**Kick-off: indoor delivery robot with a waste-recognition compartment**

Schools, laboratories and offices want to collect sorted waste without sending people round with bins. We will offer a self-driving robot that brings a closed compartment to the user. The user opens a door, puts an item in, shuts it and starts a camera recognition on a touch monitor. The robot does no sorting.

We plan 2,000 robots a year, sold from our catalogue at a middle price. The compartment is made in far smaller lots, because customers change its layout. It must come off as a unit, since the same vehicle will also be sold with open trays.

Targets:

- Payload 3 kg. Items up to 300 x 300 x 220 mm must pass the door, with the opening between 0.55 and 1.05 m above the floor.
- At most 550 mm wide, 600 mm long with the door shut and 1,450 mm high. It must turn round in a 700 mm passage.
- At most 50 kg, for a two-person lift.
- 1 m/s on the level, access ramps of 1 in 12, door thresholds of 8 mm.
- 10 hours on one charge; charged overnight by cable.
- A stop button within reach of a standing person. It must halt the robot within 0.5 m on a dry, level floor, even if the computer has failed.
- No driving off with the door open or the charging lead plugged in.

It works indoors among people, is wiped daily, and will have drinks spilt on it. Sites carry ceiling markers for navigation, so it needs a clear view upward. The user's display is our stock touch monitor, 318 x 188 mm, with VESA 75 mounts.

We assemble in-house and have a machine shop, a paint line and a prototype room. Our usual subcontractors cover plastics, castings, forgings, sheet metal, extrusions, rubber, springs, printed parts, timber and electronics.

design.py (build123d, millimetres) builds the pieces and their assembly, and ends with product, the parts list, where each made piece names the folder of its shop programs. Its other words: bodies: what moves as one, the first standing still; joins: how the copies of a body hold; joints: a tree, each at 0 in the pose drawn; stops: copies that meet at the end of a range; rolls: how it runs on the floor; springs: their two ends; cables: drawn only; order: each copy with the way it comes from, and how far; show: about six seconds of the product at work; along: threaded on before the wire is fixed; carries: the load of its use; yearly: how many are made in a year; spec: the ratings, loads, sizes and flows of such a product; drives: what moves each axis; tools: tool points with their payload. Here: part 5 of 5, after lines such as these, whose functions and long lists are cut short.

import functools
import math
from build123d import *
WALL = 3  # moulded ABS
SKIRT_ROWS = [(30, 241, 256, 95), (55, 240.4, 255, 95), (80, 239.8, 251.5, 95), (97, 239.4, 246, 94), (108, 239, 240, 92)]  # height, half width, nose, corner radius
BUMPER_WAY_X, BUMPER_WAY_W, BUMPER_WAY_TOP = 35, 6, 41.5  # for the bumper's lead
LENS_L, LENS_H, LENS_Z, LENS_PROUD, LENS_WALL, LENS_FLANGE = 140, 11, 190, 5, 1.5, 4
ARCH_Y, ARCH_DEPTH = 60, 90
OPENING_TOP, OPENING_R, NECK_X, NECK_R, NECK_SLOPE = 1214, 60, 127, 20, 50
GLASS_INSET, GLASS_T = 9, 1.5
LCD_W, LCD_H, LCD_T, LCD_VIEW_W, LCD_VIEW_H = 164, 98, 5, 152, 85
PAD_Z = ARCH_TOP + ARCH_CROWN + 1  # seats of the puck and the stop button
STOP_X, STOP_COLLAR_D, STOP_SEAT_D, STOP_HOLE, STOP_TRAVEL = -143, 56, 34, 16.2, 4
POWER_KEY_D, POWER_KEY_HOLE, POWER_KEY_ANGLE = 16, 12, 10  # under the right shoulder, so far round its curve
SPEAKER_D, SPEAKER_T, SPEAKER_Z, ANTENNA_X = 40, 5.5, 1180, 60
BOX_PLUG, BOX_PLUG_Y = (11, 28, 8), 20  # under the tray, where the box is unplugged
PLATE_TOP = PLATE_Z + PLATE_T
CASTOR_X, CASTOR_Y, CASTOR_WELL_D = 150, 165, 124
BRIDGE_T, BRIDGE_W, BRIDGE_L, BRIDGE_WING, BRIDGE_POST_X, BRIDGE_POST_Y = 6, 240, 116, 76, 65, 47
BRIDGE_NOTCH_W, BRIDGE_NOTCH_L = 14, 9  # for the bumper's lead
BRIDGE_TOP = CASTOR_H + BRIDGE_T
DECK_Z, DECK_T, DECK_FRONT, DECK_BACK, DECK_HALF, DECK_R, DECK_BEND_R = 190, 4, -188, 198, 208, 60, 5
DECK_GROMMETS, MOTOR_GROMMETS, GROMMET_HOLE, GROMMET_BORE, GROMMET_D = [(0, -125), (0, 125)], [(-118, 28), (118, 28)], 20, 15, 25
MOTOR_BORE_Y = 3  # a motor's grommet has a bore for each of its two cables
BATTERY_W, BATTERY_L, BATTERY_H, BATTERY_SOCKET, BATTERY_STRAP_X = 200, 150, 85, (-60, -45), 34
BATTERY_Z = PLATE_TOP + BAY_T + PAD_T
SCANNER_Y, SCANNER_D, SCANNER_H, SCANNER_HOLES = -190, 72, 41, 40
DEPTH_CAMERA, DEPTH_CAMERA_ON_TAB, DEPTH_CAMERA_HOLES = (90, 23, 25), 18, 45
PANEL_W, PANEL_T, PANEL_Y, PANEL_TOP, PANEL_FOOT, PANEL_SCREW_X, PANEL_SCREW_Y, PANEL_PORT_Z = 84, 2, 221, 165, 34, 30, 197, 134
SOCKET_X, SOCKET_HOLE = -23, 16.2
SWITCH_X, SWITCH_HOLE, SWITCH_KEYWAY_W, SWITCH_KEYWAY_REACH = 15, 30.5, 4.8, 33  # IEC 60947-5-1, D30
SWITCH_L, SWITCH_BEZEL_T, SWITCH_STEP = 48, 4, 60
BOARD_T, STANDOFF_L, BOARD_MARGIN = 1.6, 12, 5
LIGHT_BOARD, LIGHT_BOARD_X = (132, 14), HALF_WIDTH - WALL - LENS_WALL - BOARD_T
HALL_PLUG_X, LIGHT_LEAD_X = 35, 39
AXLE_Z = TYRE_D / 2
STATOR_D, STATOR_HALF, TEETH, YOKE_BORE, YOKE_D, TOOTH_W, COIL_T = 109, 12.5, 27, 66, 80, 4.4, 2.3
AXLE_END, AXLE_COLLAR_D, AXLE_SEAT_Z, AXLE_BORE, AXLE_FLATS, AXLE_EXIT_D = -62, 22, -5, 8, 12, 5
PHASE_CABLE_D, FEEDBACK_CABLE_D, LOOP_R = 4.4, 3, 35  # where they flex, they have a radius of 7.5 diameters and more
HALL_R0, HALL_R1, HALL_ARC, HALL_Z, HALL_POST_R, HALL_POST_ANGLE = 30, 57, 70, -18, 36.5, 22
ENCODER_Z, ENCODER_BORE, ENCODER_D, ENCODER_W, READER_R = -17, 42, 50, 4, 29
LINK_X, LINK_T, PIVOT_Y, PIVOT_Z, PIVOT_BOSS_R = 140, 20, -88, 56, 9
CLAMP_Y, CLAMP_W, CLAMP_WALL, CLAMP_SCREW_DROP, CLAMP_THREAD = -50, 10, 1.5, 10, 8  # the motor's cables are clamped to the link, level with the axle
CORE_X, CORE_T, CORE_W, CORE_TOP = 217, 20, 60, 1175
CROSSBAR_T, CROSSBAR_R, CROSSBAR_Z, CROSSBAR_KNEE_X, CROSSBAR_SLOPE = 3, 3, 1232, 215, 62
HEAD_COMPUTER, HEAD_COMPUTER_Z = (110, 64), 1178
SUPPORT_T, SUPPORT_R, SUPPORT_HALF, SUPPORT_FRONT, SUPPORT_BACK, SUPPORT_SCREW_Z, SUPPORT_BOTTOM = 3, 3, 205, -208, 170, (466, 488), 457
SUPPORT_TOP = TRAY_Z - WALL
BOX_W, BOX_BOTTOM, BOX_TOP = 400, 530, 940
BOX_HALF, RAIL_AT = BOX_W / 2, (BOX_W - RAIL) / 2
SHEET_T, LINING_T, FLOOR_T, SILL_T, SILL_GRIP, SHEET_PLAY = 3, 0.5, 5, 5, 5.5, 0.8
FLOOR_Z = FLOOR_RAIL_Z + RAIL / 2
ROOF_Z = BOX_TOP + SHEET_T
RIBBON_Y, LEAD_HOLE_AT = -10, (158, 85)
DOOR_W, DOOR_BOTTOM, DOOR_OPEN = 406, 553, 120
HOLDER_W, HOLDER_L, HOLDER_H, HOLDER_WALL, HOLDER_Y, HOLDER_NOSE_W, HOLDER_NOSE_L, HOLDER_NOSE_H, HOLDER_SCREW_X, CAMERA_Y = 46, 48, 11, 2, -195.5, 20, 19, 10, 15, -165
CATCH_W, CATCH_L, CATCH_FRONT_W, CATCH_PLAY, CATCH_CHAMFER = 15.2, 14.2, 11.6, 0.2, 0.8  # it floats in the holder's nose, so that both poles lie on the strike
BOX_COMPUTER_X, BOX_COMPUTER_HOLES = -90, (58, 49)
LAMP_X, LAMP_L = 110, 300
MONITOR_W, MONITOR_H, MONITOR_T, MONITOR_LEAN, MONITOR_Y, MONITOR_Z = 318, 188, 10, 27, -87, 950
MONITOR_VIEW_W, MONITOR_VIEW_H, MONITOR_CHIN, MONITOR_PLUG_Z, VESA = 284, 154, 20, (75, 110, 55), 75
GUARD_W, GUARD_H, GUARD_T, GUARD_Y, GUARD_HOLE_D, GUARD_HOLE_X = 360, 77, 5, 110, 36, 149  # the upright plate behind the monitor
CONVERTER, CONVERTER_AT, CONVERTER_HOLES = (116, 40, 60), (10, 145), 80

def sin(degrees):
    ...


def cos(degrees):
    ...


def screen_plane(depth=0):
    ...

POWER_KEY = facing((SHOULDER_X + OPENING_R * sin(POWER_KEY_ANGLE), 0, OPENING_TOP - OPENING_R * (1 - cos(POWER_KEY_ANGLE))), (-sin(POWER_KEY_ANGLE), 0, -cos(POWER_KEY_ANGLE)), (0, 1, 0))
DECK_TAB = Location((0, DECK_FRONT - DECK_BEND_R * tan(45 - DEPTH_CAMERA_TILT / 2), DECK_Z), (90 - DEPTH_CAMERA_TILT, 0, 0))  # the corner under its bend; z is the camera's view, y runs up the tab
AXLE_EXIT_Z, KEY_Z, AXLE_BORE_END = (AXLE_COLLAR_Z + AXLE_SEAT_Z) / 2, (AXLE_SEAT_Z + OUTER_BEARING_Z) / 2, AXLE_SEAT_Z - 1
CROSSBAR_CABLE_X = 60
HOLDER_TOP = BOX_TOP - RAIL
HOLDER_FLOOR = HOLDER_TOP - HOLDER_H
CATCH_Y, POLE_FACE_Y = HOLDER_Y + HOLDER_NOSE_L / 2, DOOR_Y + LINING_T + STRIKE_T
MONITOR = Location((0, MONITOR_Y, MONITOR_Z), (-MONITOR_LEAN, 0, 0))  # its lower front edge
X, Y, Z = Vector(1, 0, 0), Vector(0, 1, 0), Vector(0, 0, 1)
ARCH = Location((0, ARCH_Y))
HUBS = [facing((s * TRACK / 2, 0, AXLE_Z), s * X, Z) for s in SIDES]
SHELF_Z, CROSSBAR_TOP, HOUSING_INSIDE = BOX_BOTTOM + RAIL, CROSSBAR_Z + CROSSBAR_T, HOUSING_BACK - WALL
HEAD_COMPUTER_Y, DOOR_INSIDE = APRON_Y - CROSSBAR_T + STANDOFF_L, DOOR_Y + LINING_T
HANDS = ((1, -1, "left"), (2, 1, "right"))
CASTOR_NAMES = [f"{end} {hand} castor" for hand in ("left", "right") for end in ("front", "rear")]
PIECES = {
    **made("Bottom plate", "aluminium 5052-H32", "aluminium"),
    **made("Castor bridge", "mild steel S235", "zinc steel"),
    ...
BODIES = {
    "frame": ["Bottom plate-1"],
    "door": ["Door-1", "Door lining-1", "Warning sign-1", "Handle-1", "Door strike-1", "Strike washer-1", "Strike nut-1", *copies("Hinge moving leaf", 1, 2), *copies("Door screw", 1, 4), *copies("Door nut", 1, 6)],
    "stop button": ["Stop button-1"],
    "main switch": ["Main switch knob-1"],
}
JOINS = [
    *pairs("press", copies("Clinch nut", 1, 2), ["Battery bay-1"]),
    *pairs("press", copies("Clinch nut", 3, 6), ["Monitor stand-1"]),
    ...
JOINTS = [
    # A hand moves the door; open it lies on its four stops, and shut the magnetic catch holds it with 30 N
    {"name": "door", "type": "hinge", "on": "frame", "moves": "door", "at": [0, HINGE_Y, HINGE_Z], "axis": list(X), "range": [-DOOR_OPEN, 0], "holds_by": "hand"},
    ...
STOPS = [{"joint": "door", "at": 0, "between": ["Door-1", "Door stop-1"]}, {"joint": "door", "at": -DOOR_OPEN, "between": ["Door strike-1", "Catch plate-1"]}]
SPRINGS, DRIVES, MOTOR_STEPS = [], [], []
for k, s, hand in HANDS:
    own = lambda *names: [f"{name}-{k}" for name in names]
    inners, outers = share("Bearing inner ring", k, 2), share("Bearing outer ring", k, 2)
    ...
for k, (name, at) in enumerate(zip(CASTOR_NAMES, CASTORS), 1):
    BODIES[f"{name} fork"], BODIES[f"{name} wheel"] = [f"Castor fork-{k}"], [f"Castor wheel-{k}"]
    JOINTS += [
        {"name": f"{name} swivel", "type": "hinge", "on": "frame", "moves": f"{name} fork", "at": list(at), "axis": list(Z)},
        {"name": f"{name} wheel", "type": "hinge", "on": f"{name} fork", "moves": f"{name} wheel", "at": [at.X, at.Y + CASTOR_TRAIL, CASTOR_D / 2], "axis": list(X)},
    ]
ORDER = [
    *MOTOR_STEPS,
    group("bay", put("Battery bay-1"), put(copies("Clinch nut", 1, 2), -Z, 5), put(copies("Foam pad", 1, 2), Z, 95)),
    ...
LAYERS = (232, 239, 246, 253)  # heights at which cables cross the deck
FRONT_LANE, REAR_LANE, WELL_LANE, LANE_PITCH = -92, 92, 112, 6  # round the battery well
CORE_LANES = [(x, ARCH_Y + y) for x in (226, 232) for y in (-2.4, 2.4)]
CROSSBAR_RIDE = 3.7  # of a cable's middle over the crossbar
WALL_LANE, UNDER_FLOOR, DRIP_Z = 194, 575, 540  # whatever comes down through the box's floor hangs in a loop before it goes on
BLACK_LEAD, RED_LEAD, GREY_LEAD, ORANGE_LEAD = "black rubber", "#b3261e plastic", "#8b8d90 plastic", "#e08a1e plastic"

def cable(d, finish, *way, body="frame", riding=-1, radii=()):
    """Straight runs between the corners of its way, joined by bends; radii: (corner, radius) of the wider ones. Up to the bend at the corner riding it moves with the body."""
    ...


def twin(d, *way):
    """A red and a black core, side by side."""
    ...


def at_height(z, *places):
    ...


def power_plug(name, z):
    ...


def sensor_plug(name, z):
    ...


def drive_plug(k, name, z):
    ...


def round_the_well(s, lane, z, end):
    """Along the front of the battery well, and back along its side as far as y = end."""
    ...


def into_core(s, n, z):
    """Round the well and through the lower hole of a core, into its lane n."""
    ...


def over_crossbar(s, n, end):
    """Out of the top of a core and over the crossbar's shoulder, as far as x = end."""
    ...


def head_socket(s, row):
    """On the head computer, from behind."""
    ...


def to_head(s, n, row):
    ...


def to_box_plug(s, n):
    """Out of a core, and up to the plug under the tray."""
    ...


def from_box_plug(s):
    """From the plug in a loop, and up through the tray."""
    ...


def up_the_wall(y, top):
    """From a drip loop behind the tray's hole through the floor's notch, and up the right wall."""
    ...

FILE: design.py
def through_roof(dx, dy, low, high):
    return [(LEAD_HOLE_AT[0] + dx, LEAD_HOLE_AT[1] + dy, z) for z in (low, high)]


def terminal(off, z):
    """Through the guard's hole to the converter's right end."""
    x, y = GUARD_HOLE_X + off, CONVERTER_AT[1] + off
    return at_height(ROOF_Z + z, (x, GUARD_Y + GUARD_T), (x, y), (CONVERTER_AT[0] + CONVERTER[0] / 2, y))


def monitor_plug(n, out):
    return [(MONITOR * Pos(MONITOR_W / 2 + 16 + x, MONITOR_T / 2, MONITOR_PLUG_Z[n])).position for x in (0, out)]


def box_socket(y):
    return [(BOX_COMPUTER_X + 52.5 + x, y, SHELF_Z + STANDOFF_L + BOARD_T + 4) for x in (0, 90 - y)]


def motor_cables(k, s, hand):
    """Phases and feedback run side by side from inside the axle to the clamp on the link, and flex only in the wide loop from there to the deck; in the hub they part into five leads."""
    hub, link, (gx, gy) = HUBS[k - 1], f"{hand} link", MOTOR_GROMMETS[k - 1]
    inside = lambda r, angle, z: (hub * Pos(r * cos(angle), r * sin(angle), z)).position
    parting, over_yoke, cables = AXLE_EXIT_Z - 8, -STATOR_HALF - 1.8, []
    bow, clamp = BATTERY_W / 2 + 11, LINK_X - LINK_T / 2 - CLAMP_WALL - PHASE_CABLE_D / 2
    for d, name, side, z in ((PHASE_CABLE_D, "motor", -1, LAYERS[1]), (FEEDBACK_CABLE_D, "feedback", 1, LAYERS[0])):
        off, y = side * (PHASE_CABLE_D + FEEDBACK_CABLE_D - d) / 2, gy + side * MOTOR_BORE_Y
        r = LOOP_R - off
        front, fixed = CLAMP_Y - CLAMP_W / 2 - r, at_height(AXLE_Z + off, (s * bow, 0), (s * bow, -22), (s * clamp, bow - clamp - 22))
        loop = [(s * clamp, front, AXLE_Z + off), *at_height(AXLE_Z + off + 2 * r, (s * (bow + 3), front), (gx, y))]
        way = [inside(off, 0, parting), *fixed, *loop, (gx, y, z), (gx, REAR_LANE, z), *drive_plug(k, name, z)[::-1]]
        cables.append(cable(d, BLACK_LEAD, *way, body=link, riding=4, radii=((4, r), (5, r), (6, LOOP_R + off))))
    out = lambda y, dz: [(hub * Pos(x, y, z)).position for x, z in ((-1, parting), (-1, AXLE_EXIT_Z + dz), (AXLE_COLLAR_D / 2 + 6, AXLE_EXIT_Z + dz))]
    for n, (y, dz) in enumerate(((0, -1.3), (1.25, -0.4), (0.8, 1.05)), 5):
        tooth = n * 360 / TEETH
        cables.append(cable(1.5, RED_LEAD, *out(y, dz), inside(27, tooth - 38, AXLE_EXIT_Z), inside(31, tooth - 12, over_yoke), inside(YOKE_D / 2 + 1, tooth, over_yoke), body=link, riding=9))
    cables.append(cable(1.5, GREY_LEAD, *out(-0.8, 1.05), inside(HALL_R0 + 1, 0, AXLE_EXIT_Z + 1), inside(HALL_R0 + 1, 0, HALL_Z), body=link, riding=9))
    cables.append(cable(1.5, GREY_LEAD, *out(-1.25, -0.4), *[inside(r, angle, AXLE_EXIT_Z) for r, angle in ((23, -45), (23, -100), (READER_R + 4, -150), (READER_R + 0.5, -168))], body=link, riding=9))
    return cables

def light_lead(s, hand):
    y, z = ARCH_Y + s * LIGHT_LEAD_X, LAYERS[0]
    return cable(2.5, BLACK_LEAD, (s * LIGHT_BOARD_X, y, LENS_Z), (s * (CORE_X + 5), y, LENS_Z), *round_the_well(s, 12, z, y)[::-1], (sensor_plug(f"{hand} light", z)[0][0], FRONT_LANE, z), *sensor_plug(f"{hand} light", z)[::-1])


def from_panel(x, dz, depth, u, v):
    """From the back of socket or switch up through a quarter of the deck's rear grommet."""
    (gx, gy), z = DECK_GROMMETS[1], PANEL_PORT_Z + dz
    return [(x, PANEL_Y - depth, z), (x, gy + 38, z), *[(gx + 3 * u, gy + 3 * v, height) for height in (z + 15, LAYERS[2])]]


def panel_lead(d, start, name, lane):
    (x, _, z), y = start[-1], REAR_LANE - lane
    return cable(d, BLACK_LEAD, *start, (x, y, z), *round_the_well(-1, lane, z, y)[::-1], *power_plug(name, z)[::-1])


GROMMET_Y, PORT_Z, UNDER_DECK = DECK_GROMMETS[0][1], BRIDGE_TOP + 10, 155
DEPTH_PLUG = (DECK_TAB * Pos(DEPTH_CAMERA[0] / 2, -DEPTH_CAMERA_ON_TAB, DECK_T + 10)).position
BATTERY_SOCKET_TOP, LAMP_Z, LCD_BACK = BATTERY_Z + BATTERY_H + 8, BOX_TOP - 4, (ARCH * screen_plane(GLASS_T + LCD_T).location * Pos(-75, -28)).position
BOX_PLUG_Z, BUMPER_RISE_Y = SUPPORT_TOP - SUPPORT_T - BOX_PLUG[2] / 2, BRIDGE_L / 2 - CASTOR_Y - BRIDGE_NOTCH_L / 2
HEAD_BOARD_Y = ARCH_Y + HEAD_COMPUTER_Y + BOARD_T

# Supply rails
#   25.9 V, 25 A fuse: battery > power board, switched by its transistors from the main switch; a charger of 29.4 V 6 A feeds in through a 10 A fuse and two diodes.
#   25.9 V drive rail, 22 A peak: through a precharge resistor, and 0.4 s later through the stop relay > both drive boards (XT30, 1.5 mm2).
#   25.9 V, 0.2 A (2 A fuse) > the charger's interlock > the stop button's two contacts; and the drive boards' logic, which stays alive in a stop and keeps counting the wheels' turns.
#   25.9 V, 0.8 A (2 A fuse) > head computer, which gives 5 V over USB to scanner, depth camera, marker camera and display, and serves speaker, antenna and power key.
#   25.9 V, 0.2 A (1 A fuse) > sensor board (5 V and 3.3 V on it) and, switched there, both light strips.
#   25.9 V, 1.2 A (3 A fuse) > converter on the box: 12 V 3 A for monitor and lamps, 5 V 3 A for the box computer and its camera. The monitor has a video and a USB touch lead.
# Each hub motor (11 A peak) hangs on the three half bridges of its drive board, and its Hall board and encoder on that board's feedback plug.
# The drives brake electrically, with a shunt in each leg that reads both ways; if the battery takes no charge they brake into the windings.
# They accelerate at 1 m/s2 at most, and at half of that where the inertial unit finds a slope.
# The stop needs no computer. Its first contact drops the stop relay. Its second is wired to both drive boards, where it blocks the gates and drops a relay whose
# normally closed contacts short the motor: from 1.2 m/s the robot stands in 0.43 m on a dry, level floor. They also close with the power off.
# The short only drags, with 130 N at 1 m/s: like all its kind the robot has no holding brake, and is parked on the level. On 5 degrees it rolls at 0.25 m/s.
# The main switch has a third position, push: the supply is off, and four more contacts, two in each motor's short, are open, so that the robot rolls freely.
# The charger's plug bridges the socket's third pole to minus. That takes the supply from both contacts of the stop button, whether the charger is live or not.
# Bumper strip, door switch and that third pole go to inputs of the sensor board, on PH plugs; its supply and lights have XH plugs. The robot sets off only with the door shut. One CAN bus joins head computer, sensor board and both drive boards.
CABLES = [
    *twin(4.2, (*BATTERY_SOCKET, BATTERY_SOCKET_TOP), (*BATTERY_SOCKET, LAYERS[2]), *power_plug("battery", LAYERS[2])[::-1]),
    panel_lead(5, from_panel(SOCKET_X, 0, 14, -1, -1), "charger", 5),
    panel_lead(3, from_panel(SWITCH_X, -8, SWITCH_L, 1, -1), "main switch", 6),
    *[cable(4.5, BLACK_LEAD, *from_panel(SWITCH_X + 7 * s, 5, SWITCH_L, s, 1), *drive_plug(k, "brake", LAYERS[2])[::-1]) for k, s, hand in HANDS],
    cable(2.5, GREY_LEAD, *power_plug("charging", LAYERS[1]), *sensor_plug("charging", LAYERS[1])[::-1]),
    *[core for k, s, hand in HANDS for core in twin(2.8, *power_plug(f"{hand} drive", LAYERS[3]), *round_the_well(s, 0, LAYERS[3], REAR_LANE), *drive_plug(k, "supply", LAYERS[3])[::-1])],
    *twin(1.6, *power_plug("sensors", LAYERS[0]), *sensor_plug("supply", LAYERS[0])[::-1]),
    *[cable(3, GREY_LEAD, *sensor_plug(f"{hand} drive", LAYERS[2]), *round_the_well(s, 3, LAYERS[2], REAR_LANE - 15), *drive_plug(k, "bus", LAYERS[2])[::-1]) for k, s, hand in HANDS],
    *[cable(3, BLACK_LEAD, *power_plug(f"{hand} stop", LAYERS[0]), *round_the_well(s, 4, LAYERS[0], REAR_LANE - 8), *drive_plug(k, "stop", LAYERS[0])[::-1]) for k, s, hand in HANDS],
    *[lead for hand in HANDS for lead in motor_cables(*hand)],
    *[light_lead(s, hand) for k, s, hand in HANDS],
    cable(2.5, GREY_LEAD, *at_height(PLATE_TOP + 2, (BUMPER_WAY_X, 1 - SKIRT_ROWS[0][2]), (BUMPER_WAY_X, BUMPER_RISE_Y)), (BUMPER_WAY_X, BUMPER_RISE_Y, PORT_Z), (0, GROMMET_Y + 4, UNDER_DECK), (0, GROMMET_Y + 4, LAYERS[0]), *sensor_plug("bumper", LAYERS[0])[::-1]),
    # Up the left core: the head's supply, the stop button's four cores, the door switch
    *twin(1.8, *power_plug("head", LAYERS[1]), *into_core(-1, 2, LAYERS[1]), *to_head(-1, 2, 1)),
    cable(3.5, BLACK_LEAD, *power_plug("stop", LAYERS[3]), *into_core(-1, 0, LAYERS[3]), *over_crossbar(-1, 0, 0)[:3], (STOP_X, CORE_LANES[0][1], CROSSBAR_TOP + CROSSBAR_RIDE), (STOP_X, CORE_LANES[0][1], PAD_Z - 28)),
    cable(1.5, GREY_LEAD, *sensor_plug("door", LAYERS[1]), *into_core(-1, 1, LAYERS[1]), *to_box_plug(-1, 1)),
    cable(1.5, GREY_LEAD, *from_box_plug(-1), *up_the_wall(14, HOLDER_TOP - 15), (RAIL_AT - 20, CAMERA_Y, HOLDER_TOP - 15), (RAIL_AT - 30, CAMERA_Y, HOLDER_TOP + 10),
          (10, CAMERA_Y, HOLDER_TOP + 10), (0, CAMERA_Y - 6, HOLDER_TOP - 2), (0, CATCH_Y + CATCH_L / 2, HOLDER_TOP - 2)),
    # Up the right core: the bus, scanner and depth camera to the head, and the box's supply
    cable(3, GREY_LEAD, *sensor_plug("head", LAYERS[3]), *into_core(1, 0, LAYERS[3]), *to_head(1, 0, 1)),
    cable(3, BLACK_LEAD, (-3, SCANNER_Y + SCANNER_D / 2, PORT_Z), (-3, GROMMET_Y - 2, PORT_Z), (-3, GROMMET_Y - 2, LAYERS[1]), (20, FRONT_LANE, LAYERS[1]), *into_core(1, 1, LAYERS[1]), *to_head(1, 1, 0)),
    cable(3.5, BLACK_LEAD, DEPTH_PLUG, DEPTH_PLUG + 17 * X, *at_height(UNDER_DECK, (DEPTH_PLUG.X + 17, -CASTOR_Y), (3, GROMMET_Y - 2)), (3, GROMMET_Y - 2, LAYERS[2]), (30, FRONT_LANE, LAYERS[2]), *into_core(1, 2, LAYERS[2]), *to_head(1, 2, -1)),
    *twin(1.8, *power_plug("box", LAYERS[1]), (0, FRONT_LANE, LAYERS[1]), *into_core(1, 3, LAYERS[1]), *to_box_plug(1, 3)),
    *twin(1.8, *from_box_plug(1), *up_the_wall(7, HOLDER_TOP - 40), *through_roof(3.5, 3, HOLDER_TOP - 10, ROOF_Z + 46), *terminal(7, 46)),
    # In the head
    cable(2.5, BLACK_LEAD, *[(x, ARCH_Y, CROSSBAR_TOP + 12) for x in (-19, 3.5 - CROSSBAR_CABLE_X)], (3.5 - CROSSBAR_CABLE_X, ARCH_Y, CROSSBAR_Z - 12), *head_socket(-1, 0)),
    cable(1.5, GREY_LEAD, *[(ARCH * POWER_KEY * Pos(0, -y, -WALL - 3)).position for y in (POWER_KEY_D / 2, 20)], (NECK_X - 30, ARCH_Y - 10, OPENING_TOP + 8), (20, ARCH_Y - 10, HEAD_COMPUTER_Z + 22), (20, HEAD_BOARD_Y, HEAD_COMPUTER_Z + 22)),
    cable(3, BLACK_LEAD, LCD_BACK, (LCD_BACK.X, HEAD_BOARD_Y + 4, LCD_BACK.Z), (-HEAD_COMPUTER[0] / 2, HEAD_BOARD_Y + 4, LCD_BACK.Z)),
    *[cable(d, finish, (x, ARCH_Y + HOUSING_INSIDE - thick, SPEAKER_Z), (x, ARCH_Y + 30, SPEAKER_Z), (s * 28, ARCH_Y, SPEAKER_Z - 20), (s * 28, HEAD_BOARD_Y, SPEAKER_Z - 20)) for d, finish, s, x, thick in ((2, RED_LEAD, -1, 0, SPEAKER_T), (1.2, GREY_LEAD, 1, ANTENNA_X, 0.6))],
    # In and on the box
    cable(3.5, BLACK_LEAD, *box_socket(18), *up_the_wall(1, HOLDER_TOP - 40), *through_roof(-3.5, 3, HOLDER_TOP - 10, ROOF_Z + 37), *terminal(2, 37)),
    cable(4.5, BLACK_LEAD, *box_socket(0), *up_the_wall(-8.5, HOLDER_TOP - 40), *through_roof(4.5, -3, HOLDER_TOP - 10, ROOF_Z + 45), (WALL_LANE, 10, ROOF_Z + 45), *monitor_plug(0, 18)[::-1]),
    cable(3, BLACK_LEAD, *box_socket(-18), *up_the_wall(-4, HOLDER_TOP - 40), *through_roof(0, -6, HOLDER_TOP - 10, ROOF_Z + 25), (WALL_LANE, 0, ROOF_Z + 25), *monitor_plug(2, 18)[::-1]),
    cable(4, BLACK_LEAD, *monitor_plug(1, 22), (GUARD_HOLE_X - 5, 70, ROOF_Z + 46), *terminal(-5, 46)),
    *twin(1.4, (LAMP_X + 6, LEAD_HOLE_AT[1] - 3, LAMP_Z), (LAMP_X + 20, LEAD_HOLE_AT[1] - 3, LAMP_Z), *through_roof(-4, -3, BOX_TOP - 15, ROOF_Z + 28), *terminal(0, 28)),
    *twin(1.4, *at_height(LAMP_Z, (-LAMP_X, LAMP_L / 2), (-LAMP_X, LAMP_L / 2 + 15), (LAMP_X, LAMP_L / 2 + 15), (LAMP_X, LAMP_L / 2))),
    cable(3, ORANGE_LEAD, *[(-5, CAMERA_Y + 7, z) for z in (HOLDER_FLOOR + HOLDER_WALL + 5, HOLDER_TOP + 8)], (-175, RIBBON_Y, HOLDER_TOP + 8), (-160, RIBBON_Y, 750), (-BOX_HALF + 2.6, RIBBON_Y, FLOOR_Z + 35),
          (-BOX_HALF + 2.6, RIBBON_Y, SHELF_Z + 10), (-RAIL_AT + 25, RIBBON_Y, SHELF_Z + 10), (-RAIL_AT + 45, RIBBON_Y, FLOOR_Z - 35), (BOX_COMPUTER_X + 20, RIBBON_Y, FLOOR_Z - 35), (BOX_COMPUTER_X + 20, RIBBON_Y, SHELF_Z + STANDOFF_L + BOARD_T)),
]

product = {
    "name": "Tray delivery robot with a waste-recognition box",
    "yearly": 2000,  # of the carrier; the box is built in far smaller lots
    "pieces": PIECES,
    "bodies": BODIES,
    "joins": JOINS,
    "joints": JOINTS,
    "stops": STOPS,
    "springs": SPRINGS,
    "drives": DRIVES,
    "rolls": {"along": list(-Y), "wheels": [*[[f"{hand} wheel", f"Tyre-{k}"] for k, s, hand in HANDS], *[[f"{name} wheel", f"Castor wheel-{k}"] for k, name in enumerate(CASTOR_NAMES, 1)]]},
    "tools": [{"on": "Box floor-1", "at": [0, 0, FLOOR_Z + FLOOR_T], "payload_kg": 3}],  # on the floor of the box
    "carries": [{"on": ["Floor lining-1"], "newtons": 30}],
    "cables": CABLES,
    "order": ORDER,
    "show": [
        {"light": True, "seconds": 0.5},
        {"move": {"door": -DOOR_OPEN}, "seconds": 1.2},
        {"move": {"roll": 600}, "seconds": 2},
        {"move": {f"{name} swivel": 180 for name in CASTOR_NAMES}, "seconds": 0.4},
        {"move": {"roll": 0}, "seconds": 2},
        {"move": {"door": 0}, "seconds": 1.2},
    ],
    # The mass is an estimate: about 37.4 kg of carrier and 9.6 kg of box, monitor and computer.
    "spec": {"size": [500, None, 1290], "grams": 47000, "volts": 25.9, "watts": 65, "run_hours": 10},
}
